We want to fly a person indoors this year, and I need you to design the machine: a one-seat electric multicopter, a "flying motorcycle", as a bare test frame. Our development pilots will use it to learn how such a craft handles before anyone spends money on bodywork. We'll build about two a year, changing things as we learn. Budget is middle of the road: pay for good drives and batteries, but there's no money for tooling.

It has to lift an 80 kg pilot and hover for seven minutes on a charge. Our chargers and bench supplies are for 44.4 V batteries, so stay with that. With everything turning it must fit a marked area 3.5 m long and 3.0 m wide. Empty, with batteries in, keep it under 130 kg so that four of us can carry it. The hall is dry and heated, so forget rain.

Safety matters most. If one battery dies, or one flight computer, the pilot must still be able to hover and put it down. He needs one stop control that cuts all the drives. People will hit it hard, say 100 N, but a stray elbow mustn't set it off. A seated pilot's knees and elbows should be kept away from the blades. Whatever he steers with, he'll also grab to haul himself out, so allow 400 N on either hand. And we will clip things: a damaged rotor has to come off and a spare go on without taking the craft apart.

---

**What the hover asks for**

1. **Mass.** The specification carries 100 kg empty. My tally by groups, with cables, comes nearer 118 kg, so I size lift and power for the heavier case: 118 + 80 = 198 kg at take-off.

2. **Energy.** I allow 42 kW in hover. For 0.12 h that is 5.0 kWh. Using 80 % of a charge, I need 6.3 kWh. Eight packs of 44.4 V and 18 Ah hold 6.4 kWh and weigh 40 kg.

**Finding room for the rotors round a person**

3. **Eight coaxial pairs, 800 mm propellers.** Sixteen separate 800 mm discs need 16 × 0.64 = 10.2 m² of the 10.5 m² allowed, which leaves no place for the pilot. Four large pairs at the corners, beside a 0.9 m well, could be 1.05 m across: 3.5 m² of disc. Eight pairs give 4.0 m², and losing one rotor costs a sixteenth of the lift, not an eighth. Ideal hover power on 4.0 m² is 27 kW, so 42 kW assumes 65 % overall efficiency.

4. **Positions.** Three pairs stand along each side at 820 mm pitch, and two in front. Neighbouring side discs clear each other by 20 mm, and the front discs clear the front uprights by 20 mm. Over the discs the craft is 3,170 × 2,650 mm.

5. **Two frame levels, rotors between them.** The upper motor hangs under its arm and the lower one stands on its own. One arm with a motor on each face would be lighter, but it would carry both thrusts, and the blades would turn outside the frame. The levels are 270 mm apart, which leaves 97 mm between the two blade planes.

**A frame that can be cut and changed**

6. **Welded 6061-T6 tube, 40 × 30 × 2 mm.** Bonded carbon tube would save mass but needs moulded joints, and it is hard to alter. At two a year, sawing, drilling and TIG welding need only a flat jig. Cross beams lie on top of the rails, so no main tube is notched.

7. **Bending.** Hover thrust is 198/16 = 12.4 kgf per rotor. Full thrust is 12.4 × 8.3/5.4 = 19 kgf, or 186 N. At 475 mm outside the rail's centre that makes 88 N m. In the front upper beam a 20 mm lead hole cuts the lower wall: 88 N m / 1,730 mm³ = 51 MPa. Among the arms and cross beams, the middle and rear lower beams carry most, because the upper arms there end short and lean on them: 2 × 88 N m / 2,880 mm³ = 61 MPa at the braces' feet. Welded 6061 yields at roughly 100 MPa.

8. **Room behind the pilot.** The upper middle and rear arms stop 270 mm from the centre line. Sloping braces hold their inner ends off the lower beams.

9. **Tip bracing.** Fourteen carbon rods, 8 × 5 mm, tie the arm and rail tips together. They are bonded into aluminium ends while these are being screwed up, so the rods take up the scatter of the welding.

**Sixteen equal drives**

10. **Direct drive.** Hover needs 5.4 N m at 4,200 rpm, and 5.9 N m at the rear, because the batteries sit behind the centre of lift. An outrunner of 100 mm diameter, rated 6.3 N m and 8.3 N m peak, does that without gears. A gearbox would add sixteen things to wear.

11. **Bearings.** Two 6001 bearings sit 24 mm apart, centre to centre, in a turned base. One is fixed by a circlip and retaining compound; the other slides on a wave washer. A retainer screwed to the shaft lets thrust act both ways.

12. **Hub.** Three carbon blades sit between two 2.5 mm plates, each on an 8 mm steel bush. With a 52 g blade's mass taken at 0.2 m, the pull at 5,200 rpm is 0.052 × 0.2 × 545² = 3.1 kN. That puts 3,100 / (2 × 2.5 × 8) = 78 MPa on the plates' holes.

13. **One unit to swap.** Motor and propeller are built and balanced on the bench. Four M4 screws, reached with a spanner, hold them to a welded plate.

**Losing a battery without losing the craft**

14. **Each pack feeds two rotors that lie opposite and turn opposite ways.** If it fed both rotors of one pair, a dead pack would empty a corner. In hover a pack gives 42,000/44.4/8 = 118 A, through its own 200 A fuse and contactor. Full thrust takes about 260 A, which is above their rating, so it is for seconds only.

15. **Two control channels.** Each has its own converter, bus, flight computer and stick sensors, and either flies the craft. The stop button opens both arming lines, and so all eight contactors.

16. **Quiet sensors.** The flight computers ride on a steel plate on four gel mounts. With 0.5 kg on 12 N/mm they sit at 25 Hz, far below the rotors' 70 to 87 Hz.

**Keeping the pilot in and the blades out**

17. **Cloth and front sheet.** Cloth walls with mesh windows close the sides along the rails, 59 mm from the side discs. Cloth decks reach some 0.4 m out from the rails, and cover the inner part of the side rotors between the front beam and the middle arms. In front, a single bar between the uprights would leave gaps of 95 and 110 mm, wide enough for an elbow. So three bars cross there, and on the pilot's side they carry a 1 mm sheet with 10 mm square holes, 47 mm from the front discs.

18. **Hand controls.** A thumb stick sits on each of two 25 × 5 mm aluminium stalks. A downward pull of 400 N at the middle of the grip acts 224 mm from the stalk's foot: 90 N m / 1,335 mm³ = 67 MPa. A 4 mm doubler spreads it over the beam's 2 mm wall.

19. **Stop button.** It stands just ahead of the front upper beam, midway between the forearm pads, on a 2 mm plate riveted to the beam. On the shelf by the right knee an elbow could reach it, and a collar tall enough to keep the elbow off would keep a flat hand off too. Here the collar is 122 mm from the pads, and the head stands 10.5 mm above its rim. The head travels 5 mm, so a flat hand drives it home. A 100 N blow on its front edge acts 40 mm ahead of the beam: 100 N × 40 mm / 53 mm³ = 75 MPa in the plate, which yields at roughly 190 MPa.

**Cables**

- Three 8 mm² leads run from each motor inside its arm. The bundle is 12 mm across and passes 15 mm grommets.
- Two looms cross under the floor to the trays on the far side.
- Stick leads run in a conduit through the stalks into the front beam.
- Two leads run from the key switch, under the front upper beam, to the stop button.

**Making two a year**

- Frame: saw, drill, weld. Through bolts and rod screws get sleeves, so that they don't crush the tube.
- Boxes, trays, seat pan, shelf, front sheet and the stop button's plate: 5052 sheet, laser-cut and, where needed, folded. Sheets bolted across two welded tubes have slots at one of them. The front sheet is riveted and has none, so the bars' rivet holes are drilled through it after welding.
- Motor bases, bells and shafts: turned, with milling or grinding where needed.
- Stick housings: printed in PA12. Cloth and sheet foam: cut flat.
- Bought: packs, controllers, stators, magnet rings, blades, bearings, contactors, joysticks, switches.

**Assembly and service**

1. Weld the lower level, then uprights, upper level, motor plates, stalks and landing gear.
2. Press in plugs and grommets.
3. Bolt in the battery boxes, then the drive trays, which are fitted out on the bench.
4. Fit seat, avionics, switches and controls.
5. Strap in the packs, unplugged.
6. Screw on the rotors and connect their leads, then fit the rods.
7. Tie down the leads and rivet on the cloth and the front sheet. Plug in the packs last.

Packs charge through their own sockets, in the box or out of it.

**Check against the brief**

- 80 kg pilot: 16 × 19 = 304 kgf against 198 kg, a ratio of 1.54. To be tested on a thrust stand. Full thrust needs 41 V at the motors, which the packs give only down to about half charge.
- Seven minutes: 5.1 kWh / 42 kW = 7.3 min at 198 kg, without the guards, shield and fire protection called for below. Hover power grows with mass to the power 1.5, so seven minutes allow 198 × (7.3/7)^(2/3) = 203.6 kg. That is 5.6 kg more. The front sheet and two of its bars, 1.2 kg, come on top of my tally, which leaves 4.4 kg for guards, shield and fire protection, before the mesh's cost in lift; beyond it the packs must grow. To be tested; the margin is thin.
- 3.5 × 3.0 m: met, 3.17 × 2.65 m.
- Under 130 kg: 100 kg specified, about 119 kg by my tally with the front sheet and its bars, which leaves 11 kg for guards, shield, fire protection and larger packs. To be weighed.
- 44.4 V: met.
- One battery lost: the hardest-worked rotor needs an estimated 23 % more thrust; at the rear that takes 5.9 × 1.23 = 7.3 N m. That is above the 6.3 N m rating, so the pilot must land promptly. To be tested. This covers a pack that goes dead, not one that burns: four stand in each box behind the pilot, with 4 mm of foam between them, so a fire can spread. Fire barriers between the packs and a vent leading away from him must be added, and their mass also counts against the hover margin.
- One flight computer lost: provided for; changeover to be tested. Missed if a pack burns: both channels' converters draw on packs at the right rear tray, so a fire there could reach both. One converter must stand beside the left rear tray and draw on it instead, and how a bus outlives a burnt tray has to be worked out.
- Stop control: it opens all eight contactors, and its head stands clear of the collar for a flat hand. Not shown: that a 200 A contactor can break the 260 A of full thrust. Its breaking capacity must be confirmed, or a larger one fitted. To be tested: the 100 N blow on the plate, and whether a hurried hand finds the head while a stray elbow, or the chest of a pilot thrown forward, doesn't.
- Knees and elbows: covered beside the seat, but it is to be tested that cloth under a leaning knee or elbow stays off the blades. Between the front uprights, the bars and the sheet close the opening. Missed in front all the same: the blades ahead of the front beam are open from above. Stiff mesh guards must cover the blades within his reach there, at some cost in lift. Neither the cloth nor the front sheet will stop a broken blade. A shield proved to stop one at 5,200 rpm must stand between the pilot and the blades; its mass eats into the thin hover margin. None of the changes I call for is in the model that follows, and all of them hold up its release.
- 400 N on either hand: to be tested. The stalk's foot sees 67 MPa in a downward pull, and about 80 MPa (400 N × 268 mm) in the worst direction at the grip's top; the welds and the beam's wall are not worked out, and must be before anyone hauls on a stalk.
- Rotor swap: four screws and three lead plugs free a rotor. The room for the plugs is not laid out yet; it must be drawn first, and the swap then tested.
- Dry hall: met; the craft is not sealed against rain.
- Cost: not costed.

Two more weak spots remain. The 20 mm disc gaps leave little for flexing arms, and the lead holes in the front upper beam and the rails, and the welds at the braces' feet, need regular crack checks. Their fatigue life, and the bending of the rails, which the sums above leave out, must be worked out before release. Blades that clash, or strike a front upright, would burst close to the pilot, so the flexing must be worked out, and both the pitch and the front discs' distance from the uprights widened to suit; the marked area leaves 3.50 − 3.17 = 0.33 m.

design.py (build123d, millimetres) builds the pieces and their assembly, and ends with product, the parts list, where each made piece names the folder of its shop programs. Part 1 of 4:

FILE: design.py
"""Single-seat electric multicopter: sixteen three-blade rotors in eight coaxial pairs on a two-level welded tube frame.

x runs across (to the pilot's left), y to the rear, z up from the floor.
"""

import math
from typing import NamedTuple

from build123d import *


# ---- Frame: on each level the cross beams lie on the lengthwise rails
TUBE_W, TUBE_H, TUBE_R = 30, 40, 2
WALL = 2
RAIL_X = 450
BEAM_TIP, RAIL_TIP, ARM_GAP = 975, -1180, 270  # the upper middle and rear arms stop ARM_GAP from the centre line
FRONT_Y, BEAM_PITCH = -400, 820
MID_Y, REAR_Y = FRONT_Y + BEAM_PITCH, FRONT_Y + 2 * BEAM_PITCH
LOW_RAIL_Z, LEVEL = 360, 270
LOW_BEAM_Z, TOP_RAIL_Z = LOW_RAIL_Z + TUBE_H, LOW_RAIL_Z + LEVEL
TOP_BEAM_Z = LOW_BEAM_Z + LEVEL
RAIL_IN, RAIL_OUT = RAIL_X - TUBE_W / 2, RAIL_X + TUBE_W / 2
FLOOR_Z = LOW_RAIL_Z + TUBE_H / 2  # top of the lower rails and cross members
FRONT_POST_Y, BAR_SIZE, BAR_ZS = -695, 25, (400, 487, 590)
BAR_RIVET_XS, FRONT_MESH_HOLE, FRONT_MESH_PITCH = (-390, -130, 130, 390), 10, 14  # a perforated sheet on the front bars, whose rivet holes are drilled through it after welding
BRACE_X, BRACE_LEAN = 292, 20
CAP_L, CAP_W, CAP_T, ARM_VENT_D, ARM_VENT_AT = 48, 35, 4, 6, 25  # a plate between brace and arm, and a vent in the rear arms above it
MID_BRACE_X = 350  # between the pack plugs
BOX_FRONT, SHIM_T = 245, 1.6  # washers, chosen to suit, fill the gap between the battery boxes and the rear seat member
SEAT_MEMBER_Y, BAY_MEMBER_Y, MEMBER_PITCH = BOX_FRONT - SHIM_T - TUBE_W / 2, 515, 330  # rear seat member, front bay member
BEARER_X = 200  # two lengthwise tubes under the seat, which anchor the belt
VENT_D, VENT_AT = 3, 45  # lets the air out of closed tubes as they are welded
BOLT_HOLE, SCREW_HOLE, M3_HOLE, RIVET_HOLE, TIE_HOLE = 6.6, 4.5, 3.4, 4.9, 4.8
SLOT_PLAY = 3  # sheets that span two welded tubes have slots at one of them
NUT_HOLE, NUT_HEAD_D, NUT_HEAD_T, NUT_THREAD = 6, 9, 1, (3.2, 7.7)  # blind rivet nut M4
PLUG_HEAD, PLUG_DEEP = 5, 13
ROD_SLEEVE_D, BOLT_SLEEVE_D, BELT_SLEEVE_D, SLEEVE_WALL, SLEEVE_PLAY = 8, 10, 12, 1.5, 0.2  # keep the screws from crushing the tubes

# ---- Landing gear
SKID_D, SKID_WALL, SKID_R = 25, 2.5, 150
SKID_FRONT_Y, SKID_REAR_Y, SKID_FRONT_RISE, SKID_REAR_RISE = -360, 900, 50, 45
SKID_TOP = LOW_RAIL_Z - TUBE_H / 2
STRUT_YS, FOOT_TUBE_Y = (-180, 650), -215
COPE_BACK = 6  # a coped tube's ears stop this far from the runner's axis

# ---- Bracing rods and their ends
ROD_D, ROD_BORE = 8, 5
ROD_TIP_X, ROD_SKEW, ROD_STAGGER = 955, 40, 20
DECK_STAGGER = 30  # the forward side rods start on the motor's axis, between its screws
MID_ROD_X, CROSS_ROD_Y = ROD_TIP_X - ROD_SKEW, RAIL_TIP + ROD_STAGGER
DECK_ROD_DROP = 10  # the rod in the deck's hem lies below the middle of the arms
END_L, END_SOCKET, END_PLAY, END_THREAD = 36, 18, 0.1, 12
ROD_FLOAT = 2  # room behind a rod in each socket, for the scatter of the welded frame
SLIM_END_D, STOUT_END_D = 10, 12
ROD_SPAN = BEAM_PITCH - TUBE_W
SIDE_ROD = Vector(ROD_SKEW, ROD_SPAN, 0)
NOSE_ROD = Vector(RAIL_OUT - ROD_TIP_X, CROSS_ROD_Y + ROD_STAGGER - FRONT_Y + TUBE_W / 2, -TUBE_H)
SIDE_END_ANGLE = SIDE_ROD.get_angle(Vector(0, 1, 0))
BEAM_END_ANGLE, RAIL_END_ANGLE = NOSE_ROD.get_angle(Vector(0, -1, 0)), NOSE_ROD.get_angle(Vector(-1, 0, 0))

# ---- Motor; z runs from the base's foot toward the propeller
MOTOR_INSET, MOTOR_D = 50, 100
MOTOR_X, NOSE_Y = BEAM_TIP - MOTOR_INSET, RAIL_TIP + MOTOR_INSET
PLATE_D, PLATE_T = 68, 4
FOOT_PCD, FOOT_ANGLES = 54, (60, 120, 240, 300)  # four M4, clear of the arm's sides
FLANGE_T, FLANGE_BEVEL, FOOT_D, LEAD_IN = 8, 5, 72, 0.5
WINDOWS, WINDOW_PCD, WINDOW_W, WINDOW_ARC = 8, 81, 13, 14
BEARING_ID, BEARING_OD, BEARING_W, RING_ODS = 12, 28, 8, (17.1, 17.7)  # 6001-2Z
SPACER_D, SPACER_L, BELL_SPACER_L, WAVE_H, SHOULDER_D = 16, 16, 8, 1.4, 23
BEARING_Z, CLIP_T, CLIP_GROOVE, CLIP_SLOT = 7, 1.2, 29.4, 1.3  # circlip DIN 472 28 x 1.2
BASE_H = BEARING_Z + 2 * BEARING_W + SPACER_L
STATOR_D, STATOR_BORE, STACK_Z, STACK_H, SLOTS, POLES = 88, 36, 11.5, 24, 36, 42
COIL_END, LEAD_ROW_R, GROMMET_T = 2.5, 39.5, 5  # the three leads lie in a row, in a grommet that fills their window
RING_Z, RING_ID, MAGNET_T, GLUE_GAP = 9, 95, 3, 0.04
BELL_RIM, BELL_CROWN_D, BELL_CROWN_Z, BELL_HUB_D, BELL_H = 3, 54, 50, 40, 56
BELL_FLOOR_Z, BELL_FLOOR_D, SPIGOT_L, SPIGOT_ID = BASE_H + BELL_SPACER_L, 44, 3, 89
VENTS, VENT_W, VENT_IN, VENT_OUT = 10, 12, 31, 38
SHAFT_D, SHAFT_HEAD_D, SHAFT_HEAD_T = BEARING_ID + 0.005, 17, 3  # ground to k5
SHAFT_SHORT = 0.8  # so that the retainer clamps the rings before it meets the shaft
SEAT_PLAY = 0.02  # both seats are G7: the locating bearing is bonded with retaining compound for 180 C, the other slides
SHAFT_THREAD, SHAFT_DRILL, RETAINER_T, BELL_PRESS = 12, 16, 2.5, 0.03  # M6
PILOT_D, PILOT_PLAY, PILOT_L, HUB_PCD = 10, 0.04, 13, 27  # propeller face: 10 mm pilot, four M4

# ---- Propeller
PROP_D, BLADES = 800, 3
PROP_PITCH = 305  # loads a motor with 5.4 N m in hover (5.9 at the rear) and 8.3 at full thrust
BLADE_BOLT_R, BLADE_BOLT_D, ROOT_D, ROOT_T = 38, 5, 26, 8
BUSH_D, BUSH_PLAY, ROOT_PLAY = 8, 0.03, 0.1  # the bolt clamps a steel bush, on which the blade swings out to its true place
BUSH_PROUD, SPACER_BAND = 0.2, 0.03  # the bush stands out of each hub plate, and the spacer is faced to size: neither pinches the blade
HEEL_R, HEEL_W, HEEL_PLAY = 18.5, 19, 0.7  # a blade's square heel meets a flat on the hub spacer 4 degrees either side
HUB_T, HUB_D, LOBE_W, LOBE_BLEND = 2.5, 42, 22, 12
BLADE_Z = BELL_H + HUB_T + ROOT_T / 2
# radius, chord, thickness, leading edge ahead of the radius, rise, share of the full twist
BLADE_SECTIONS = [(44, 19, 6, 9, 0, 0), (54, 20, 6, 9, 0, 0), (66, 26, 6.5, 11, 0, 0.35), (84, 42, 7, 16, 0, 0.85), (110, 58, 7, 21, 0, 1),
                  (150, 64, 6.5, 22, 1, 1), (205, 59, 5.5, 21, 2, 1), (265, 50, 4.5, 18, 4, 1), (320, 39, 3.5, 14, 6, 1),
                  (370, 28, 2.5, 8, 9, 1), (PROP_D / 2, 12, 1.5, -2, 12, 1)]


class Station(NamedTuple):
    name: str
    x: float
    y: float
    spin: int  # of the upper rotor, seen from above: 1 is anticlockwise
    blades: tuple  # where the first blade of the upper and of the lower rotor points


STATIONS = [Station("front left", RAIL_X, NOSE_Y, -1, (-14, 6)), Station("left forward", MOTOR_X, FRONT_Y, 1, (53, 41)),
            Station("left middle", MOTOR_X, MID_Y, -1, (75, 70)), Station("left rear", MOTOR_X, REAR_Y, 1, (60, 60)),
            Station("right rear", -MOTOR_X, REAR_Y, -1, (-21, 6)), Station("right middle", -MOTOR_X, MID_Y, 1, (-26, 27)),
            Station("right forward", -MOTOR_X, FRONT_Y, -1, (44, 46)), Station("front right", -RAIL_X, NOSE_Y, 1, (0, -2))]

# ---- Ways for the leads
LEAD_HOLE, SIGNAL_HOLE = 20, 12
PACK_HOLE, PACK_PLUG, SOCKET_DEEP = 40, (26, 13), 10  # a pack's plug passes through its grommet
PLUG_NECK, PLUG_OUT, PLUG_DROP, PLUG_LEADS = 11, 39, 24, {"minus": 17, "monitor": 24.5, "plus": 32}  # from the pack's face
LATCH_T, LATCH_W, LATCH_GAP, LATCH_BARB, LATCH_DEEP = 1.4, 8, 1, 0.6, 5
LEAD_ENTRY = 75  # from the motor's axis
TOP_EXIT_X, LOW_EXIT_X, RAIL_EXIT_Y = 398, 405, -355
PHASE_D, PACK_D, FEED_D, TAP_D, WIRE_D = 5.5, 8, 5.5, 2.5, 1.2  # 8, 16, 8, 0.75 and 0.14 mm2
SIGNAL_D, BUS_D = 3.5, 5  # up to six thin cores, and six of 0.5 mm2
BUNDLE_D, LEAD_TIE_YS = 12, (600, 750, 900)  # the middle motors' leads are tied down on the lower rails
TIE_W, TIE_T, TIE_FOOT, PAIR_D, LOOM_D = 4.6, 1.2, 2.5, 7.5, 18.5
LOOM_X, BUS_X, HARNESS_X, STANDBY_EXIT_X, BEARER_HOLE_Y = 265, 170, 400, -360, -50  # where the leads pass the tubes
BEAM_TIE_XS, RAIL_TIE_YS, POST_TIE_ZS = (90, 230, 370), (-300, -200), (45, 135)  # stick leads and switch leads

# ---- Cloth: decks and bay walls
CLOTH, CLOTH_R = 1, 1.5
DECK_IN, DECK_HEM, DECK_TOP = 463, 18, TOP_BEAM_Z + TUBE_H / 2 - 1
DECK_Z = TOP_BEAM_Z - DECK_ROD_DROP - ROD_D / 2 - CLOTH / 2
DECK_FRONT_CUT, DECK_REAR_CUT = (835, 60), (872, 40)  # corners cut back for the motor lead and the rod ends
DECK_RIVET_XS, DECK_RIVET_RISE = (480, 595, 710, 820), 6
DECK_STRIP_R = 3
PANEL_LOW, PANEL_TOP, PANEL_GAP = LOW_RAIL_Z - 13, TOP_RAIL_Z + 13, 2
WINDOW_Z, MESH_H, MESH_R, SEAM = 502, 170, 50, 10
MESH_PITCH, MESH_WEB = 14, 3
BAY_MESH_L, BAY_MESH_AT, NOSE_MESH_L = 345, 197, 205
BAY_RIVETS, NOSE_RIVET_YS, POST_RIVET_Z = (-345, -115, 115, 345), (-675, -550, -440), 450
BAY_YS = (FRONT_Y + BEAM_PITCH / 2, MID_Y + BEAM_PITCH / 2)
NOSE_PANEL_Y = FRONT_POST_Y - TUBE_W / 2 + PANEL_GAP

# ---- Sheet metal
SHEET, SHEET_R, THIN_SHEET, THIN_R, THICK_SHEET, THICK_R = 2, 2.5, 1, 1.5, 3, 4
BOX_X, BOX_W, BOX_TOP = 305, 250, 692
BOX_BOTTOM = LOW_RAIL_Z - TUBE_H / 2
BOX_REAR = MID_Y - TUBE_W / 2
BOX_L, BOX_Y, BOX_H = BOX_REAR - BOX_FRONT, (BOX_FRONT + BOX_REAR) / 2, BOX_TOP - BOX_BOTTOM
BOX_BOLT_X, PACK_EXIT_Z = 75, 520
LID_PLAY, LID_FLANGE, LID_NOTCH, LID_SCREW_Y, LID_SCREW_DOWN, CLINCH_HOLE = 0.3, 26, 6, 45, 16, 5.4
BRACKET_L, BRACKET_FOOT, BRACKET_H, BRACKET_RIVET_Y = 120, 31, 35, 25
PACK_W, PACK_L, PACK_H, DIVIDER_T = 118, 71, 280, 4
PACK_X, PACK_Y, PACKS_W, PACKS_L = (PACK_W + DIVIDER_T) / 2, (PACK_L + DIVIDER_T) / 2, 2 * PACK_W + DIVIDER_T, 2 * PACK_L + DIVIDER_T  # four to a box
LINER_T, MAT_T, STRAP_W, STRAP_T, STRAP_Y = 5, 3, 25, 1.5, 45
PACK_Z, LOOP_H = BOX_BOTTOM + SHEET + MAT_T, 30

# ---- Drive trays: y runs from the pack end to the motor end
TRAY_X, TRAY_W, TRAY_L, TRAY_RIM, TRAY_BOLT_X, TRAY_BOLT_Y = 330, 190, 470, 20, 30, 13
PLUS_X, MINUS_X, FUSE_Y, STUD_Y, STUD_H, FUSE_SCREW_Y = 62, 22, 60, 25.5, 28, 12
CONTACTOR_Y, CONTACTOR_H, CONTACTOR_STUD_Y, CONTACTOR_SCREW_Y = 148, 58, 11, 27
ESC_XS, ESC_Y, ESC_SIZE, ESC_SCREW_Y, ESC_LEAD_Z = (23, 69), 412, (42, 90, 48), 35, 12
ESC_FINS, ESC_POLE_X, ESC_FEED_Z, ESC_PORT_X, ESC_PORT_ZS = 24, 14, 8, 3, {1: 14, -1: 20}  # plus is on +x; a CAN port in and out for each channel
TRAY_BOARD_Y, TRAY_BOARD, STANDOFF_L, STANDOFF_HOLE = 255, (88, 112), 10, 4.2
BOARD_T, BOARD_HOLE, BOARD_MARGIN = 1.6, 3.2, 5
# On each half of a tray board: x, y and the height of the socket
TRAY_SOCKETS = {"bus in": (9, -47, 10), "bus out": (25, -47, 10), "precharge": (37, -37, 10), "coil": (39, -23, 5), "pack 1": (39, -11, 5), "pack 2": (39, 2, 5),
                "spare": (39, 15, 5), "fan": (39, 27, 5), "controllers": (24, 50, 5)}
LOOM_Y, SIGNAL_X, SIGNAL_Y = 128, 16, 176  # grommets in the floor
HOOD_Y, HOOD_H, HOOD_LIP, PILLAR_X, PILLAR_YS, PILLAR_THREAD = 46, 90, 33, 82, (108, 463), 12
FAN_X, FAN_SIZE, FAN_T, FAN_PITCH, FAN_HOLE, FAN_BORE, FAN_SCREW_HOLE = 45, 80, 25, 71.5, 4.3, 76, 5.3
GRILLE_SLOT, GRILLE_PITCH, GRILLE_SLOTS = 5, 7, 10
TAP_FUSE_D, TAP_FUSE_L, TAP_X = 9, 24, 76
EAR_X, CONVERTER_X, CONVERTER_SIZE, RECEIVER_D, RECEIVER_H = 42, -150, (68, 44, 22), 62, 16

# ---- Seat and the avionics tray under it
SEAT_W, SEAT_FRONT, SEAT_BACK, SEAT_BOLT_X = 2 * BEARER_X + TUBE_W, -150, 150, 130  # the width is that between the side cloths
PAN_W, PAN_LIP, PAN_Z = 460, 22, FLOOR_Z + THICK_SHEET
FOAM_W, FOAM_T = 420, 20
CUSHION_TOP = PAN_Z + 2 * FOAM_T + CLOTH
SIDE_TOP_FRONT, SIDE_KNEE_Z, SIDE_RIVET_X, SIDE_PAN_RIVETS = 10, 482, 223.5, (-135, -40, 45, 130)  # the side cloths stand up past the hoods
SIDE_RAIL_SCREWS, CLOTH_WASHER_T = (30, 130), 1.2  # the side cloths unscrew, and open the way to the middle drive trays
BACK_SHOULDER, BACK_DIP = (285, 607), (115, 475)
STAY_TOP, STAY_H, STAY_END_X, STAY_SCREW = 640, 40, 354, (386, 627)  # bands from the back's corners to the battery boxes
BELT_Y, BELT_X, BELT_W, BELT_T, BELT_HOLE = 115, 186, 48, 2, 9
AVIONICS_W, AVIONICS_SCREW_X, AVIONICS_SCREW_YS, AVIONICS_Z = 424, 100, (-10, 160), BOX_BOTTOM - NUT_HEAD_T - THICK_SHEET
FLIGHT_BOARD, FLIGHT_X, FLIGHT_Y, FLIGHT_PLATE = (92, 66), 52, 70, (230, 120)
DAMPER_D, DAMPER_H, DAMPER_THREAD, DAMPER_PITCH = 12, 12, 4, (150, 96)  # 0.5 kg of plate and boards on 4 x 3 N/mm: 25 Hz
FLIGHT_SOCKETS, FLIGHT_SOCKET_Z = {"bus": -28, "right stick": -11, "left stick": 11}, 2.2  # along the front edge
SWITCH_X, SWITCH_Y, SWITCH_L, SWITCH_SKIRT = -400, -245, 186, 52  # a shelf on the right upper rail
SWITCH_Z, SWITCH_RIVET_YS, SWITCH_RIVET_Z = TOP_RAIL_Z - 8, (-280, -170), TOP_RAIL_Z + 8
STOP_Y, KEY_Y, GAUGE_Y, SWITCH_HOLE, GAUGE_D, KEY_CONTACTS = -435, -250, -190, 22.3, 52, (30, 36, 45)
STOP_PLATE, STOP_RIVET_X, STOP_TIE_XS = (80, 83), 30, (-280, -190)  # the stop button stands ahead of the front upper beam, out of the elbows' reach
STOP_D, STOP_COLLAR, STOP_COLLAR_H, STOP_HEAD, STOP_HEAD_H, STOP_RISE, STOP_TRAVEL = 22, 29.5, 11, 40, 19, 39, 5
STOP_BARREL, STOP_NUT, STOP_NUT_H, STOP_DEEP, STOP_BLOCK, STOP_SCREW, STOP_WIRE_Z = 13, 29, 6, 47, (10, 38), 5.5, -39
GUARD_D, GUARD_H, GUARD_WALL, GUARD_FLOOR, GUARD_GAP = 60, 30, 3, 1.5, 28  # a collar round the stop button, clamped under it

# ---- Controls
STALK_D = 25
STALK_WALL, DOUBLER_L, DOUBLER_T = 5, 100, 4  # for a pilot who pulls himself up by a stalk; the doubler lies under the pad
STALK_ROOT = Vector(266, FRONT_Y - TUBE_W / 2 - DOUBLER_T, TOP_BEAM_Z - 4)
STALK_HOLE_X, STALK_HOLE = STALK_ROOT.X + DOUBLER_T / 2, 17  # the stick's leads pass into the beam
CONDUIT_D, CONDUIT_BORE, CONDUIT_R, CONDUIT_CUFF, STICK_LEAD_HOLE = 10, 8, 13, 10, 10  # a sleeve keeps them off the mitre and the hole's edges
STALK_ELBOW, STALK_TOP = Vector(160, -580, STALK_ROOT.Z), Vector(111, -608, 815)
STALK, RISER = STALK_ELBOW - STALK_ROOT, STALK_TOP - STALK_ELBOW
GRIP_D, GRIP_L, COLLAR_D, COLLAR_L, COLLAR_CAP, COLLAR_PLAY, COLLAR_BOSS = 31, 78, 32, 24, 2, 0.5, 18
STICK_AT, STICK_BOX, STICK_WALL = Vector(58, -623, 818), (74, 50, 64), 3
COVER_SCREWS, COVER_PILOT, STICK_CABLE_Z = (63, 53), 2.3, 16
LAMP_D, LAMP_AT = 5, (-27, 14)  # a warning lamp beside each stick
GIMBAL_SIZE, GIMBAL_SCREWS, GIMBAL_PIVOT, STICK_HOLE, STICK_TILT = (40, 40, 28), 30, 9, 24, 22
PAD_X, PAD_L, PAD_T, PAD_FRONT, PAD_REAR, PAD_EYE = 263, 222, 8, 78, 40, (48, 28)
PAD_CORE_D = TUBE_W + DOUBLER_T

X, Y, Z = Vector(1, 0, 0), Vector(0, 1, 0), Vector(0, 0, 1)
SIDES = (1, -1)
ON_FLOOR = (Align.CENTER, Align.CENTER, Align.MIN)
HANGING = (Align.CENTER, Align.CENTER, Align.MAX)


def sided(side, point):
    """The point, or its mirror image on the pilot's right."""
    return Vector(side * Vector(point).X, Vector(point).Y, Vector(point).Z)


def square_to(way, axis):
    """The unit vector across axis that lies nearest to way."""
    axis = axis.normalized()
    return (way - axis * way.dot(axis)).normalized()


def facing(origin, z, x=None):
    """A place whose z axis points along z."""
    z = Vector(z).normalized()
    return Location(Plane(origin, square_to(x if x is not None else X if abs(z.X) < 0.9 else Y, z), z))


def corners(width, length):
    return [(sx * width / 2, sy * length / 2) for sx in SIDES for sy in SIDES]


def polar(radius, angle):
    return radius * math.cos(math.radians(angle)), radius * math.sin(math.radians(angle))


def mirrored(part):
    with BuildPart() as other:
        add(mirror(part, Plane.YZ, mode=Mode.PRIVATE))
    return other.part


def turned(profile):
    """A piece of revolution about z, from its (radius, z) outline."""
    with BuildPart() as piece:
        with BuildSketch(Plane.XZ):
            Polygon(*profile, align=None)
        revolve(axis=Axis.Z)
    return piece.part


def folded(points, thickness=SHEET, radius=SHEET_R):
    """The section of a folded sheet whose middle runs through the points; radius is inside the bends."""
    points = [Vector(p) for p in points]
    ways = [(b - a).normalized() for a, b in zip(points, points[1:])]
    setback = [0, *((radius + thickness / 2) * math.tan(math.radians(a.get_angle(b)) / 2) for a, b in zip(ways, ways[1:])), 0]
    with BuildSketch() as section:
        with BuildLine():
            for side in SIDES:
                out = [Z.cross(way) * side * thickness / 2 for way in ways]
                for k, way in enumerate(ways):
                    start, end = points[k] + way * setback[k] + out[k], points[k + 1] - way * setback[k + 1] + out[k]
                    if (end - start).length > 1e-6:
                        Line(start, end)
                    if k + 1 < len(ways):
                        TangentArc(end, points[k + 1] + ways[k + 1] * setback[k + 1] + out[k + 1], tangent=way)
            for k in (0, -1):
                Line(points[k] - out[k], points[k] + out[k])
        make_face()
    return section.sketch


# ======================================================================== Frame

class Tube(NamedTuple):
    """A length of rectangular tube along one axis. holes: (point midway between the walls, face, diameter, through both walls)."""
    axis: str
    start: float
    end: float
    size: tuple
    holes: list

    def drillings(self):
        """Each hole as its mouth, direction, diameter and depth."""
        for at, face, d, through in self.holes:
            across = abs(face.dot(Vector(self.size)))
            yield Vector(at) + face * across / 2, -face, d, across if through else WALL


def beam(start, end, holes):
    return Tube("X", start, end, (0, TUBE_W, TUBE_H), holes)


def motor_lead_holes(side, entry, way_out):
    """The leads go in beside the motor, and come out underneath on the upper level, beside on the lower."""
    return [((side * (MOTOR_X - LEAD_ENTRY), 0, 0), entry, LEAD_HOLE, False),
            ((side * (TOP_EXIT_X if way_out.Z else LOW_EXIT_X), 0, 0), way_out, LEAD_HOLE, False)]


def sleeved(at, face, sleeve_d, screw_hole):
    """A sleeve goes in at the face, and stands on the far wall."""
    return [(at, face, sleeve_d + SLEEVE_PLAY, False), (at, -face, screw_hole, False)]


def rod_holes(x, face, drop=0):
    return sleeved((x, 0, -drop), face, ROD_SLEEVE_D, SCREW_HOLE)


def bolt_holes(xs, face):
    return [hole for x in xs for hole in sleeved((x, 0, 0), face, BOLT_SLEEVE_D, BOLT_HOLE)]


def deck_holes(side, face):
    return [((side * x, 0, DECK_RIVET_RISE), face, RIVET_HOLE, False) for x in DECK_RIVET_XS]


def box_holes(face):
    return bolt_holes([s * BOX_X + k * BOX_BOLT_X for s in SIDES for k in SIDES], face)


def hole_pair(x, face, d):
    return [((s * x, 0, 0), face, d, False) for s in SIDES]


def mid_arm(side):
    return beam(*sorted((side * ARM_GAP, side * BEAM_TIP)), [
        *motor_lead_holes(side, Y, -Z), *rod_holes(side * MID_ROD_X, Y), *rod_holes(side * (MID_ROD_X - DECK_STAGGER), -Y, DECK_ROD_DROP),
        *deck_holes(side, -Y), *bolt_holes([side * BOX_X], -Y)])


def rear_arm(side):
    return beam(*sorted((side * ARM_GAP, side * BEAM_TIP)), [
        *motor_lead_holes(side, -Y, -Z), *rod_holes(side * ROD_TIP_X, -Y), ((side * (ARM_GAP + ARM_VENT_AT), 0, 0), -Y, ARM_VENT_D, False)])


def rail(side, upper):
    holes = [((0, NOSE_Y + LEAD_ENTRY, 0), -side * X, LEAD_HOLE, False), ((0, RAIL_EXIT_Y, 0), -Z if upper else Z, LEAD_HOLE, False),
             *sleeved((0, CROSS_ROD_Y, 0), -side * X, ROD_SLEEVE_D, SCREW_HOLE), *sleeved((0, CROSS_ROD_Y + ROD_STAGGER, 0), side * X, ROD_SLEEVE_D, SCREW_HOLE),
             *[((0, y, 0), X, RIVET_HOLE, True) for y in NOSE_RIVET_YS],
             *[((0, BAY_YS[0] + y, 0), side * X, RIVET_HOLE, False) for y in BAY_RIVETS],
             *[((0, BAY_YS[1] + y, 0), side * X, RIVET_HOLE, upper) for y in BAY_RIVETS]]
    if upper:
        holes += [((0, y, 0), -side * X, NUT_HOLE, False) for y in SIDE_RAIL_SCREWS]
        holes += [((0, BOX_Y + k * BRACKET_RIVET_Y, 0), Z, RIVET_HOLE, False) for k in SIDES]
        holes += [((0, y, SWITCH_RIVET_Z - TOP_RAIL_Z), X, RIVET_HOLE, False) for y in SWITCH_RIVET_YS if side < 0]
    else:
        holes += [((0, y, 0), Z, TIE_HOLE, False) for y in LEAD_TIE_YS] + [((0, y, 0), -side * X, TIE_HOLE, False) for y in RAIL_TIE_YS]
    return Tube("Y", RAIL_TIP, REAR_Y + TUBE_W / 2, (TUBE_W, 0, TUBE_H), holes)


def member(more):
    return beam(-RAIL_IN, RAIL_IN, bolt_holes([s * TRAY_X + k * TRAY_BOLT_X for s in SIDES for k in SIDES], Z) + more)


SEAT_HOLES = bolt_holes([s * SEAT_BOLT_X for s in SIDES], Z) + hole_pair(AVIONICS_SCREW_X, -Z, NUT_HOLE)
SEAT_MEMBER_YS, BAY_MEMBER_YS = (SEAT_MEMBER_Y - MEMBER_PITCH, SEAT_MEMBER_Y), (BAY_MEMBER_Y, BAY_MEMBER_Y + MEMBER_PITCH)
LOOM_HOLES = hole_pair(LOOM_X, -Z, TIE_HOLE) + [((TRAY_X, 0, 0), -Z, TIE_HOLE, False)]
STOP_HOLES = hole_pair(STOP_RIVET_X, Z, RIVET_HOLE) + [((x, 0, 0), -Z, TIE_HOLE, False) for x in STOP_TIE_XS]
FRONT_UPPER_BEAM = beam(-BEAM_TIP, BEAM_TIP, STOP_HOLES + [((x, 0, 0), -Z, SIGNAL_HOLE, False) for x in (0, STANDBY_EXIT_X)] + [hole for s in SIDES for hole in (
    *motor_lead_holes(s, Y, -Z), *rod_holes(s * ROD_TIP_X, -Y), *rod_holes(s * (ROD_TIP_X - DECK_STAGGER), Y, DECK_ROD_DROP), *deck_holes(s, Y),
    ((s * STALK_HOLE_X, 0, STALK_ROOT.Z - TOP_BEAM_Z), -Y, STALK_HOLE, False))])
FRONT_LOWER_BEAM = beam(-BEAM_TIP, BEAM_TIP, [((0, 0, 0), Y, TIE_HOLE, False), *[((x, 0, 0), -Z, TIE_HOLE, False) for x in BEAM_TIE_XS]] + [hole for s in SIDES for hole in (
    *motor_lead_holes(s, Y, Y), *rod_holes(s * ROD_TIP_X, -Y), *rod_holes(s * (ROD_TIP_X - DECK_STAGGER), Y))])
MID_LOWER_BEAM = beam(-BEAM_TIP, BEAM_TIP, box_holes(-Y) + [hole for s in SIDES for hole in (
    *motor_lead_holes(s, Y, Y), *rod_holes(s * MID_ROD_X, Y), *rod_holes(s * (MID_ROD_X - DECK_STAGGER), -Y))])
REAR_LOWER_BEAM = beam(-BEAM_TIP, BEAM_TIP, hole_pair(EAR_X, Z, NUT_HOLE) + [hole for s in SIDES for hole in (*motor_lead_holes(s, -Y, -Y), *rod_holes(s * ROD_TIP_X, -Y))])
FRONT_SEAT_MEMBER, REAR_SEAT_MEMBER = member(SEAT_HOLES + hole_pair(HARNESS_X, -Z, TIE_HOLE)), member(SEAT_HOLES + box_holes(Y) + LOOM_HOLES)
BAY_MEMBER = member([((CONVERTER_X + k * EAR_X, 0, 0), Z, NUT_HOLE, False) for k in SIDES] + LOOM_HOLES + hole_pair(BUS_X, -Y, TIE_HOLE))
BEARER = Tube("Y", SEAT_MEMBER_YS[0] + TUBE_W / 2, SEAT_MEMBER_YS[1] - TUBE_W / 2, (TUBE_W, 0, TUBE_H), [
    ((0, BEARER_HOLE_Y, 0), X, LEAD_HOLE, True), *sleeved((0, BELT_Y, 0), Z, BELT_SLEEVE_D, BELT_HOLE), *[((0, y, 0), -Z, NUT_HOLE, False) for y in AVIONICS_SCREW_YS]])
FRONT_POST = Tube("Z", 0, LEVEL - TUBE_H, (TUBE_W, TUBE_W, 0), [((0, 0, POST_RIVET_Z - FLOOR_Z), X, RIVET_HOLE, True)])
POST = Tube("Z", 0, LEVEL - 2 * TUBE_H, (TUBE_W, TUBE_W, 0), [((0, 0, z), Y, TIE_HOLE, False) for z in POST_TIE_ZS])  # the holes vent it, or take ties
FRONT_BAR = Tube("X", -RAIL_IN, RAIL_IN, (0, BAR_SIZE, BAR_SIZE), [((0, 0, 0), -Z, VENT_D, False), *[((x, 0, 0), Y, RIVET_HOLE, False) for x in BAR_RIVET_XS]])
BRACE = Tube("Z", -(LEVEL - TUBE_H - CAP_T) / math.cos(math.radians(BRACE_LEAN)), 0, (BAR_SIZE, BAR_SIZE, 0), [((0, 0, -VENT_AT), Y, VENT_D, False)])


def sawn_tube(tube, extra=0):
    """extra: length left on each end for a mitre."""
    plane = {"X": Plane.YZ, "Y": Plane.ZX, "Z": Plane.XY}[tube.axis]
    width, height = (abs(Vector(tube.size).dot(way)) for way in (plane.x_dir, plane.y_dir))
    with BuildPart() as piece:
        with BuildSketch(plane.offset(tube.start - extra)):
            RectangleRounded(width, height, TUBE_R)
            Rectangle(width - 2 * WALL, height - 2 * WALL, mode=Mode.SUBTRACT)
        extrude(amount=tube.end - tube.start + 2 * extra)
        for mouth, way, d, depth in tube.drillings():
            with Locations(facing(mouth, -way)):
                Hole(d / 2, depth)
    return piece.part


def make_front_upper_beam():
    return sawn_tube(FRONT_UPPER_BEAM)


def make_front_lower_beam():
    return sawn_tube(FRONT_LOWER_BEAM)


def make_middle_lower_beam():
    return sawn_tube(MID_LOWER_BEAM)


def make_rear_lower_beam():
    return sawn_tube(REAR_LOWER_BEAM)


def make_left_middle_arm():
    return sawn_tube(mid_arm(1))


def make_right_middle_arm():
    return sawn_tube(mid_arm(-1))


def make_left_rear_arm():
    return sawn_tube(rear_arm(1))


def make_right_rear_arm():
    return sawn_tube(rear_arm(-1))


def make_left_upper_rail():
    return sawn_tube(rail(1, True))


def make_right_upper_rail():
    return sawn_tube(rail(-1, True))


def make_left_lower_rail():
    return sawn_tube(rail(1, False))


def make_right_lower_rail():
    return sawn_tube(rail(-1, False))


def make_front_seat_member():
    return sawn_tube(FRONT_SEAT_MEMBER)


def make_rear_seat_member():
    return sawn_tube(REAR_SEAT_MEMBER)


def make_bay_member():
    return sawn_tube(BAY_MEMBER)


def make_seat_bearer():
    return sawn_tube(BEARER)


def make_front_upright():
    return sawn_tube(FRONT_POST)


def make_upright():
    return sawn_tube(POST)


def make_front_bar():
    return sawn_tube(FRONT_BAR)


def make_brace():
    """Props an upper arm's inner end on the lower beam; both ends are mitred alike."""
    level = Z.rotate(Axis.Y, -BRACE_LEAN)
    with BuildPart() as brace:
        add(sawn_tube(BRACE, BAR_SIZE))
        split(bisect_by=Plane((0, 0, BRACE.start), z_dir=level), keep=Keep.TOP)
        split(bisect_by=Plane((0, 0, BRACE.end), z_dir=level), keep=Keep.BOTTOM)
    return brace.part


def make_brace_cap():
    with BuildPart() as cap:
        with BuildSketch():
            RectangleRounded(CAP_L, CAP_W, 3)
        extrude(amount=CAP_T)
    return cap.part


def make_motor_plate():
    with BuildPart() as plate:
        with BuildSketch():
            Circle(PLATE_D / 2)
            with Locations(*[polar(FOOT_PCD / 2, a) for a in FOOT_ANGLES]):
                Circle(SCREW_HOLE / 2, mode=Mode.SUBTRACT)
        extrude(amount=PLATE_T)
    return plate.part


SKID_OVER = 20  # each end is bent this much too long, then cut level


def skid_corners():
    """The runner's centre line as (y, z), from the front end to the rear end."""
    climb = SKID_TOP - SKID_D / 2
    ends = [polar(climb / math.sin(math.radians(rise)) + SKID_OVER, rise) for rise in (SKID_FRONT_RISE, SKID_REAR_RISE)]
    return [(SKID_FRONT_Y - ends[0][0], SKID_D / 2 + ends[0][1]), (SKID_FRONT_Y, SKID_D / 2),
            (SKID_REAR_Y, SKID_D / 2), (SKID_REAR_Y + ends[1][0], SKID_D / 2 + ends[1][1])]


def make_skid():
    with BuildPart() as skid:
        with BuildLine(Plane.YZ) as centre:
            FilletPolyline(*skid_corners(), radius=SKID_R)
        with BuildSketch(Plane(centre.wire() @ 0, z_dir=centre.wire() % 0)):
            Circle(SKID_D / 2)
            Circle(SKID_D / 2 - SKID_WALL, mode=Mode.SUBTRACT)
        sweep(path=centre.wire())
        split(bisect_by=Plane.XY.offset(SKID_TOP), keep=Keep.BOTTOM)
        with Locations(facing((0, SKID_REAR_Y - SKID_R, SKID_D), Z)):
            Hole(VENT_D / 2, SKID_D / 2)
    return skid.part


STRUT_L, FOOT_TUBE_L = SKID_TOP - SKID_D / 2, 2 * RAIL_X


def coped_tube(length, copes):
    """Skid tube along x from 0 to length; at each x in copes it is hollowed to sit on a runner that lies along z."""
    start, end = (COPE_BACK if 0 in copes else 0), length - (COPE_BACK if length in copes else 0)
    with BuildPart() as tube:
        with BuildSketch(Plane.YZ.offset(start)):
            Circle(SKID_D / 2)
            Circle(SKID_D / 2 - SKID_WALL, mode=Mode.SUBTRACT)
        extrude(amount=end - start)
        with Locations(*[(x, 0, 0) for x in copes]):
            Hole(SKID_D / 2, None)
        with Locations((VENT_AT, 0, SKID_D / 2)):
            Hole(VENT_D / 2, SKID_D / 2)
    return tube.part


def make_skid_strut():
    return coped_tube(STRUT_L, [0])


def make_foot_tube():
    return coped_tube(FOOT_TUBE_L, [0, FOOT_TUBE_L])


def rod_end(d, angle):
    """A socket for a rod along z. Its foot is cut at the angle of the arm's face and tapped M4 square to it."""
    foot = Z.rotate(Axis.Y, angle)
    with BuildPart() as end:
        with Locations((0, 0, END_L)):
            Cylinder(d / 2, 2 * END_L, align=HANGING)
            Hole((ROD_D + END_PLAY) / 2, END_SOCKET)
        with Locations(facing((0, 0, END_L - END_SOCKET), -Z)):  # the drill's point
            Cone((ROD_D + END_PLAY) / 2, 0, 0.3 * (ROD_D + END_PLAY), align=ON_FLOOR, mode=Mode.SUBTRACT)
        split(bisect_by=Plane((0, 0, 0), z_dir=foot), keep=Keep.TOP)
        with Locations(facing((0, 0, 0), -foot)):
            if d == SLIM_END_D:
                Hole(2, END_THREAD)
                Hole(3.3 / 2, END_L - END_SOCKET + 1)
            else:
                Hole(2, END_L / 2)  # runs out through the side
    return end.part


def make_cross_rod_end():
    return rod_end(SLIM_END_D, 0)


def make_side_rod_end():
    return rod_end(SLIM_END_D, SIDE_END_ANGLE)


def make_beam_rod_end():
    return rod_end(STOUT_END_D, BEAM_END_ANGLE)


def make_rail_rod_end():
    return rod_end(STOUT_END_D, RAIL_END_ANGLE)


def rod_length(span):
    return math.floor(span - 2 * (END_L - END_SOCKET + ROD_FLOAT))


def sleeve(d, bore, length):
    with BuildPart() as piece:
        with BuildSketch():
            Circle(d / 2)
            Circle(bore / 2, mode=Mode.SUBTRACT)
        extrude(amount=length)
    return piece.part


def crush_sleeve(d, across):
    return sleeve(d, d - 2 * SLEEVE_WALL, across - WALL)


def make_rod_sleeve():
    return crush_sleeve(ROD_SLEEVE_D, TUBE_W)


def make_box_sleeve():
    return crush_sleeve(BOLT_SLEEVE_D, TUBE_W)


def make_deck_sleeve():
    return crush_sleeve(BOLT_SLEEVE_D, TUBE_H)


def make_belt_sleeve():
    return crush_sleeve(BELT_SLEEVE_D, TUBE_H)


def make_cross_rod():
    return sleeve(ROD_D, ROD_BORE, rod_length(2 * RAIL_IN))


def make_side_rod():
    return sleeve(ROD_D, ROD_BORE, rod_length(SIDE_ROD.length))


def make_nose_rod():
    return sleeve(ROD_D, ROD_BORE, rod_length(NOSE_ROD.length))


# ======================================================================== Motor and propeller

R_MOTOR, R_SEAT, R_STATOR = MOTOR_D / 2, (BEARING_OD + SEAT_PLAY) / 2, (STATOR_BORE - GLUE_GAP) / 2
R_SPIGOT, R_SHAFT, R_PILOT, R_BELL_BORE = (RING_ID - GLUE_GAP) / 2, SHAFT_D / 2, (PILOT_D - PILOT_PLAY) / 2, (SHAFT_D - BELL_PRESS) / 2
EDGE = 0.3  # broken edges
TOP_BEARING_Z, SHAFT_Z, HEAD_Z = BASE_H - BEARING_W, BEARING_Z + SHAFT_SHORT, BELL_H - SHAFT_HEAD_T

# Outlines of the turned pieces, (radius, z), each side from its own end inward
BASE_TUBE_SIDE = [(R_STATOR - LEAD_IN, BASE_H), (R_STATOR, BASE_H - LEAD_IN), (R_STATOR, STACK_Z), (R_STATOR + 2, STACK_Z), (R_STATOR + 2, FLANGE_T),
                  (R_MOTOR - EDGE, FLANGE_T), (R_MOTOR, FLANGE_T - EDGE), (R_MOTOR, FLANGE_BEVEL)]
BASE_FOOT_SIDE = [(FOOT_D / 2, 0), (R_MOTOR, FLANGE_BEVEL)]
BASE_TOP_BORE = [(R_SEAT + LEAD_IN, BASE_H), (R_SEAT, BASE_H - LEAD_IN), (R_SEAT, TOP_BEARING_Z - WAVE_H), (SHOULDER_D / 2, TOP_BEARING_Z - WAVE_H)]
BASE_FOOT_BORE = [(R_SEAT + LEAD_IN, 0), (R_SEAT, LEAD_IN), (R_SEAT, BEARING_Z + BEARING_W), (SHOULDER_D / 2, BEARING_Z + BEARING_W)]
BELL_RIM_SIDE = [(R_SPIGOT - LEAD_IN, BASE_H - SPIGOT_L), (R_SPIGOT, BASE_H - SPIGOT_L + LEAD_IN), (R_SPIGOT, BASE_H), (R_MOTOR, BASE_H), (R_MOTOR, BASE_H + BELL_RIM)]
BELL_HUB_SIDE = [(BELL_HUB_D / 2 - LEAD_IN, BELL_H), (BELL_HUB_D / 2, BELL_H - LEAD_IN), (BELL_HUB_D / 2, BELL_CROWN_Z), (BELL_CROWN_D / 2, BELL_CROWN_Z), (R_MOTOR, BASE_H + BELL_RIM)]
BELL_INSIDE = [(SPIGOT_ID / 2, BASE_H - SPIGOT_L), (SPIGOT_ID / 2, BASE_H + 1), (BELL_FLOOR_D / 2, BELL_FLOOR_Z), (R_BELL_BORE + EDGE, BELL_FLOOR_Z), (R_BELL_BORE, BELL_FLOOR_Z + EDGE)]
BELL_RECESS = [(SHAFT_HEAD_D / 2 + 0.2, BELL_H), (SHAFT_HEAD_D / 2 + 0.2, HEAD_Z), (R_BELL_BORE + LEAD_IN, HEAD_Z), (R_BELL_BORE, HEAD_Z - LEAD_IN)]
SHAFT_LONG_END = [(R_SHAFT - LEAD_IN, SHAFT_Z), (R_SHAFT, SHAFT_Z + LEAD_IN), (R_SHAFT, HEAD_Z), (SHAFT_HEAD_D / 2, HEAD_Z)]
SHAFT_PILOT_END = [(R_PILOT - LEAD_IN, BELL_H + PILOT_L), (R_PILOT, BELL_H + PILOT_L - LEAD_IN), (R_PILOT, BELL_H - EDGE), (SHAFT_HEAD_D / 2, BELL_H - EDGE)]


def motor_window():
    with BuildSketch() as window:
        with BuildLine(mode=Mode.PRIVATE) as arc:
            CenterArc((0, 0), WINDOW_PCD / 2, -WINDOW_ARC / 2, WINDOW_ARC)
        SlotArc(arc.wire(), WINDOW_W)
    return window.sketch


def make_motor_base():
    with BuildPart() as base:
        add(turned(BASE_TUBE_SIDE + BASE_FOOT_SIDE[:1] + BASE_FOOT_BORE + BASE_TOP_BORE[::-1]))
        with Locations((0, 0, BEARING_Z)):
            Cylinder(CLIP_GROOVE / 2, CLIP_SLOT, align=HANGING, mode=Mode.SUBTRACT)
        with BuildSketch():  # cooling windows; the leads leave through one
            with PolarLocations(0, WINDOWS):
                add(motor_window())
        extrude(amount=FLANGE_T, mode=Mode.SUBTRACT)
        with Locations(*[(*polar(FOOT_PCD / 2, a), FLANGE_T) for a in FOOT_ANGLES]):
            Hole(2, FLANGE_T)  # M4
    return base.part


def make_motor_grommet():
    """Holds the leads off the window's edges, and 5 clear of the magnet ring."""
    with BuildPart() as rubber:
        with BuildSketch():
            add(motor_window())
            with Locations((LEAD_ROW_R, 0)):
                SlotCenterToCenter(2 * PHASE_D, PHASE_D, rotation=90, mode=Mode.SUBTRACT)
        extrude(amount=GROMMET_T)
    return rubber.part


def make_motor_bell():
    with BuildPart() as bell:
        add(turned(BELL_RIM_SIDE[:-1] + BELL_HUB_SIDE[::-1] + BELL_RECESS + BELL_INSIDE[::-1]))
        with BuildSketch(Plane.XY.offset(BASE_H)):  # the spokes between these slots are the fan
            with PolarLocations((VENT_IN + VENT_OUT) / 2, VENTS):
                SlotCenterToCenter(VENT_OUT - VENT_IN, VENT_W)
        extrude(amount=BELL_H - BASE_H, mode=Mode.SUBTRACT)
        with Locations((0, 0, BELL_H)), PolarLocations(HUB_PCD / 2, 4, 45):
            Hole(2, BELL_H - BELL_FLOOR_Z)  # M4
    return bell.part


def make_motor_shaft():
    with BuildPart() as shaft:
        add(turned([(0, SHAFT_Z), *SHAFT_LONG_END, *SHAFT_PILOT_END[::-1], (0, BELL_H + PILOT_L)]))
        with Locations(facing((0, 0, SHAFT_Z), -Z)):
            Hole(3, SHAFT_THREAD)  # M6
            Hole(2.5, SHAFT_DRILL)
    return shaft.part


SPACER_BORE = BEARING_ID + 0.1


def bush(d, bore, length):
    with BuildPart() as piece:
        add(sleeve(d, bore, length))
        chamfer(piece.edges().filter_by(GeomType.CIRCLE).filter_by(lambda e: e.radius > (d + bore) / 4), EDGE)
    return piece.part


def make_bearing_spacer():
    return bush(SPACER_D, SPACER_BORE, SPACER_L)


def make_bell_spacer():
    return bush(SPACER_D, SPACER_BORE, BELL_SPACER_L)


def make_shaft_retainer():
    return sleeve(SPACER_D, BOLT_HOLE, RETAINER_T)


def make_motor_stator():
    """Spoked lamination stack with a coil on each tooth."""
    yoke, coil, shoe = 31, 10.5, 1.5
    with BuildPart() as stator:
        with BuildSketch(Plane.XY.offset(STACK_Z)):
            Circle(STATOR_D / 2)
            Circle(STATOR_D / 2 - shoe, mode=Mode.SUBTRACT)
            with PolarLocations(STATOR_D / 2, SLOTS, 180 / SLOTS):
                Rectangle(4 * shoe, shoe, mode=Mode.SUBTRACT)
            with PolarLocations((yoke + STATOR_D / 2 - shoe) / 2, SLOTS):
                Rectangle(STATOR_D / 2 - yoke, 2.6)
            Circle(yoke)
            Circle(STATOR_BORE / 2, mode=Mode.SUBTRACT)
            with PolarLocations((yoke + STATOR_BORE / 2) / 2, 12):
                Circle(3.5, mode=Mode.SUBTRACT)
        extrude(amount=STACK_H)
        with Locations((0, 0, STACK_Z + STACK_H / 2)), PolarLocations(yoke + 0.5 + coil / 2, SLOTS):
            Box(coil, 5.2, STACK_H + 2 * COIL_END)
    return stator.part


def make_magnet_ring():
    with BuildPart() as ring:
        with Locations((0, 0, RING_Z)):
            add(sleeve(MOTOR_D, RING_ID, BASE_H - RING_Z))
        with Locations((0, 0, STACK_Z + STACK_H / 2)), PolarLocations(RING_ID / 2 - MAGNET_T / 2 + 0.1, POLES):
            Box(MAGNET_T + 0.2, 5.5, STACK_H)
    return ring.part


SHIELD_T, SHIELD_NOTCH, SHIELD_GAP = 0.5, 16.2, 0.1


def make_bearing_inner_ring():
    """Notched on both sides for the shields."""
    with BuildPart() as ring:
        add(sleeve(SHIELD_NOTCH, BEARING_ID, BEARING_W))
        with Locations((0, 0, SHIELD_T + SHIELD_GAP)):
            add(sleeve(RING_ODS[0], BEARING_ID, BEARING_W - 2 * (SHIELD_T + SHIELD_GAP)))
    return ring.part


def make_bearing_outer_ring():
    with BuildPart() as ring:
        add(sleeve(BEARING_OD, RING_ODS[1], BEARING_W))
        chamfer(ring.edges().filter_by(GeomType.CIRCLE).filter_by(lambda e: e.radius > BEARING_OD / 2 - 1), EDGE)
        with Locations((0, 0, 0), (0, 0, BEARING_W - SHIELD_T)):
            add(sleeve(RING_ODS[1], SHIELD_NOTCH + 2 * SHIELD_GAP, SHIELD_T))
    return ring.part


def make_circlip():  # DIN 472
    with BuildPart() as clip:
        with BuildSketch():
            Circle(CLIP_GROOVE / 2)
            with Locations((0, -0.6)):
                Circle(CLIP_GROOVE / 2 - 2.3, mode=Mode.SUBTRACT)
            with Locations(*[(s * 4.7, -11.2) for s in SIDES]):  # lugs, with holes for the pliers
                Circle(2.2)
                Circle(1, mode=Mode.SUBTRACT)
            Rectangle(5.4, CLIP_GROOVE, align=(Align.CENTER, Align.MAX), mode=Mode.SUBTRACT)
        extrude(amount=CLIP_T)
    return clip.part


def make_wave_washer():
    """At its working height, where it pushes with 40 N; free, it is 3.4 high."""
    thickness, turns = 0.3, range(0, 360, 10)
    wave = (WAVE_H - thickness) / 2
    rims = [Edge.make_spline([(*polar(d / 2, a), wave + polar(wave, 3 * a)[0]) for a in turns], periodic=True) for d in (SHOULDER_D, BEARING_OD - 0.4)]
    with BuildPart() as washer:
        extrude(Face.make_surface_from_curves(*rims), amount=thickness, dir=Z)
    return washer.part


def hub_holes():
    with BuildSketch() as holes:
        Circle(PILOT_D / 2)
        with PolarLocations(HUB_PCD / 2, 4, 45):
            Circle(SCREW_HOLE / 2)
    return holes.sketch


BLADE_BOLT_HOLE, BUSH_L = BLADE_BOLT_D + 0.1, ROOT_T + 2 * (HUB_T + BUSH_PROUD)


def make_blade_bush():
    """Reaches through both hub plates, and takes the blade's pull off the bolt's thread."""
    return bush(BUSH_D - BUSH_PLAY, BLADE_BOLT_HOLE, BUSH_L)

def make_hub_plate():
    with BuildPart() as plate:
        with BuildSketch() as outline:
            Circle(HUB_D / 2)
            with PolarLocations(BLADE_BOLT_R / 2, BLADES):
                SlotCenterToCenter(BLADE_BOLT_R, LOBE_W)
            fillet(outline.vertices().filter_by(lambda v: abs(math.hypot(v.X, v.Y) - HUB_D / 2) < 0.01 and abs(v.Y) > 1), LOBE_BLEND)
            add(hub_holes(), mode=Mode.SUBTRACT)
            with PolarLocations(BLADE_BOLT_R, BLADES):
                Circle(BUSH_D / 2, mode=Mode.SUBTRACT)
        extrude(amount=HUB_T)
    return plate.part


def make_hub_spacer():
    with BuildPart() as spacer:
        with BuildSketch():
            Circle(HUB_D / 2)
            with PolarLocations(HEEL_R, BLADES):
                Rectangle(HUB_D, HUB_D, align=(Align.MIN, Align.CENTER), mode=Mode.SUBTRACT)
            add(hub_holes(), mode=Mode.SUBTRACT)
        extrude(amount=ROOT_T)
    return spacer.part


def blade(hand):
    """Along +x from its bolt; hand 1 turns anticlockwise seen from above, and blows down."""
    # share of the chord from the leading edge, then back and face in thicknesses
    aerofoil = [(1, 0.05, -0.05), (0.75, 0.34, -0.14), (0.5, 0.54, -0.28), (0.28, 0.58, -0.4), (0.12, 0.45, -0.38), (0.03, 0.24, -0.22)]
    with BuildPart() as piece:
        for radius, chord, thick, lead, rise, share in BLADE_SECTIONS:
            twist = share * math.degrees(math.atan(PROP_PITCH / (2 * math.pi * radius)))
            loop = [(s, back) for s, back, _ in aerofoil] + [(0, 0)] + [(s, face) for s, _, face in aerofoil[::-1]]
            points = [Vector(lead - s * chord, t * thick).rotate(Axis.Z, twist) for s, t in loop]
            points = [(hand * p.X, p.Y + rise) for p in points]
            with BuildSketch(Plane.YZ.offset(radius - BLADE_BOLT_R)):
                with BuildLine():
                    Spline(*points)
                    Line(points[-1], points[0])
                make_face()
        loft()
        Cylinder(ROOT_D / 2, ROOT_T - ROOT_PLAY)
        Box(BLADE_BOLT_R - HEEL_R - HEEL_PLAY, HEEL_W, ROOT_T - ROOT_PLAY, align=(Align.MAX, Align.CENTER, Align.CENTER))
        Hole(BUSH_D / 2, None)
    return piece.part


def make_ccw_blade():
    return blade(1)


def make_cw_blade():
    return blade(-1)


# ======================================================================== Decks and bay walls

def make_left_deck():
    """Cloth between the front beam and the middle arm: turned up against both, and hemmed round the side rod. y = 0 midway, z = 0 in the cloth."""
    half, rise = ROD_SPAN / 2, DECK_TOP - DECK_Z
    rod_rear = Vector(MID_ROD_X - DECK_STAGGER, half, 0)
    along = Vector(ROD_SKEW, -ROD_SPAN, 0).normalized()
    hem_from, hem_to = rod_rear + along * DECK_REAR_CUT[1], rod_rear + along * (SIDE_ROD.length - DECK_FRONT_CUT[1])
    out, loop = Z.cross(along), ROD_D + CLOTH
    rear_corner, front_corner = (end - out * ((end.X - x) / out.X) for end, x in ((hem_from, DECK_REAR_CUT[0]), (hem_to, DECK_FRONT_CUT[0])))
    with BuildPart() as deck:
        with BuildSketch(Plane.YZ.offset(DECK_IN)):
            add(folded([(-half + CLOTH / 2, rise), (-half + CLOTH / 2, 0), (half - CLOTH / 2, 0), (half - CLOTH / 2, rise)], CLOTH, CLOTH_R))
        extrude(amount=BEAM_TIP - DECK_IN)
        with BuildSketch():
            Polygon((0, -half), (front_corner.X, -half), front_corner, hem_to, hem_from, rear_corner, (rear_corner.X, half), (0, half), align=None)
        extrude(amount=2 * rise, both=True, mode=Mode.INTERSECT)
        with BuildSketch(Plane(hem_from, out, along)):
            add(folded([(0, 0), (loop / 2, 0), (loop / 2, loop), (-DECK_HEM, loop)], CLOTH, ROD_D / 2))
        extrude(amount=(hem_to - hem_from).length)
        with BuildSketch(Plane.XZ):
            with Locations(*[(x, TOP_BEAM_Z + DECK_RIVET_RISE - DECK_Z) for x in DECK_RIVET_XS]):
                Circle(RIVET_HOLE / 2)
        extrude(amount=half, both=True, mode=Mode.SUBTRACT)
    return deck.part


def make_right_deck():
    return mirrored(make_left_deck())


def make_deck_strip():
    """Clamps a deck's turned-up end to its tube right down to the fold, which keeps the cloth taut above the blades; y is the height above the cloth."""
    length, low, top = DECK_FRONT_CUT[0] - DECK_IN, CLOTH / 2 + CLOTH_R, DECK_TOP - DECK_Z
    with BuildPart() as strip:
        with BuildSketch():
            with Locations((DECK_IN + length / 2, (low + top) / 2)):
                RectangleRounded(length, top - low, DECK_STRIP_R)
            with Locations(*[(x, TOP_BEAM_Z + DECK_RIVET_RISE - DECK_Z) for x in DECK_RIVET_XS]):
                Circle(RIVET_HOLE / 2, mode=Mode.SUBTRACT)
        extrude(amount=SHEET)
    return strip.part


def mesh(length):
    """Fills one window, with a seam all round."""
    half, cells = (MESH_PITCH - MESH_WEB * math.sqrt(2)) / 2, range(-int(length / MESH_PITCH), int(length / MESH_PITCH) + 1)
    spots = [(i * MESH_PITCH / 2, j * MESH_PITCH / 2) for i in cells for j in cells if (i + j) % 2 == 0]
    diamonds = [Wire.make_polygon([(u + half, v), (u, v + half), (u - half, v), (u, v - half)]) for u, v in spots
                if math.hypot(max(abs(u) - length / 2 + MESH_R, 0), max(abs(v) - MESH_H / 2 + MESH_R, 0)) <= MESH_R]
    with BuildSketch() as outline:
        RectangleRounded(length + 2 * SEAM, MESH_H + 2 * SEAM, MESH_R + SEAM)
    with BuildPart() as cloth:
        extrude(Face(outline.wire(), diamonds), amount=CLOTH, dir=Z, clean=False)
    return cloth.part


def make_bay_mesh():
    return mesh(BAY_MESH_L)


def make_nose_mesh():
    return mesh(NOSE_MESH_L)


def cloth_wall(start, end, notches, rivets, windows):
    """A wall of a bay, flat: x runs along the craft, y is the height. notches: (x, y, width, height) cut out for tubes."""
    with BuildPart() as wall:
        with BuildSketch():
            with Locations(((start + end) / 2, (PANEL_LOW + PANEL_TOP) / 2)):
                Rectangle(end - start, PANEL_TOP - PANEL_LOW)
            for x, y, width, height in notches:
                with Locations((x, y)):
                    Rectangle(width + 2 * PANEL_GAP, height + 2 * PANEL_GAP, mode=Mode.SUBTRACT)
            for middle, length in windows:
                with Locations((middle, WINDOW_Z)):
                    RectangleRounded(length, MESH_H, MESH_R, mode=Mode.SUBTRACT)
            with Locations(*rivets):
                Circle(RIVET_HOLE / 2, mode=Mode.SUBTRACT)
        extrude(amount=CLOTH)
    return wall.part


def beam_notch(x):
    return x, FLOOR_Z, TUBE_W, 2 * TUBE_H


BAY_PANEL_RIVETS = [(y, z) for y in BAY_RIVETS for z in (LOW_RAIL_Z, TOP_RAIL_Z)]
NOSE_PANEL_RIVETS = [(y, z) for y in NOSE_RIVET_YS for z in (LOW_RAIL_Z, TOP_RAIL_Z)] + [(FRONT_POST_Y, POST_RIVET_Z)]
BAY_WINDOWS, NOSE_WINDOWS = [(s * BAY_MESH_AT, BAY_MESH_L) for s in SIDES], [((FRONT_POST_Y + FRONT_Y) / 2, NOSE_MESH_L)]


def make_bay_wall():
    half = (BEAM_PITCH - PANEL_GAP) / 2
    return cloth_wall(-half, half, [beam_notch(s * BEAM_PITCH / 2) for s in SIDES], BAY_PANEL_RIVETS, BAY_WINDOWS)


def make_nose_wall():
    return cloth_wall(NOSE_PANEL_Y, FRONT_Y - PANEL_GAP / 2, [beam_notch(FRONT_Y)], NOSE_PANEL_RIVETS, NOSE_WINDOWS)
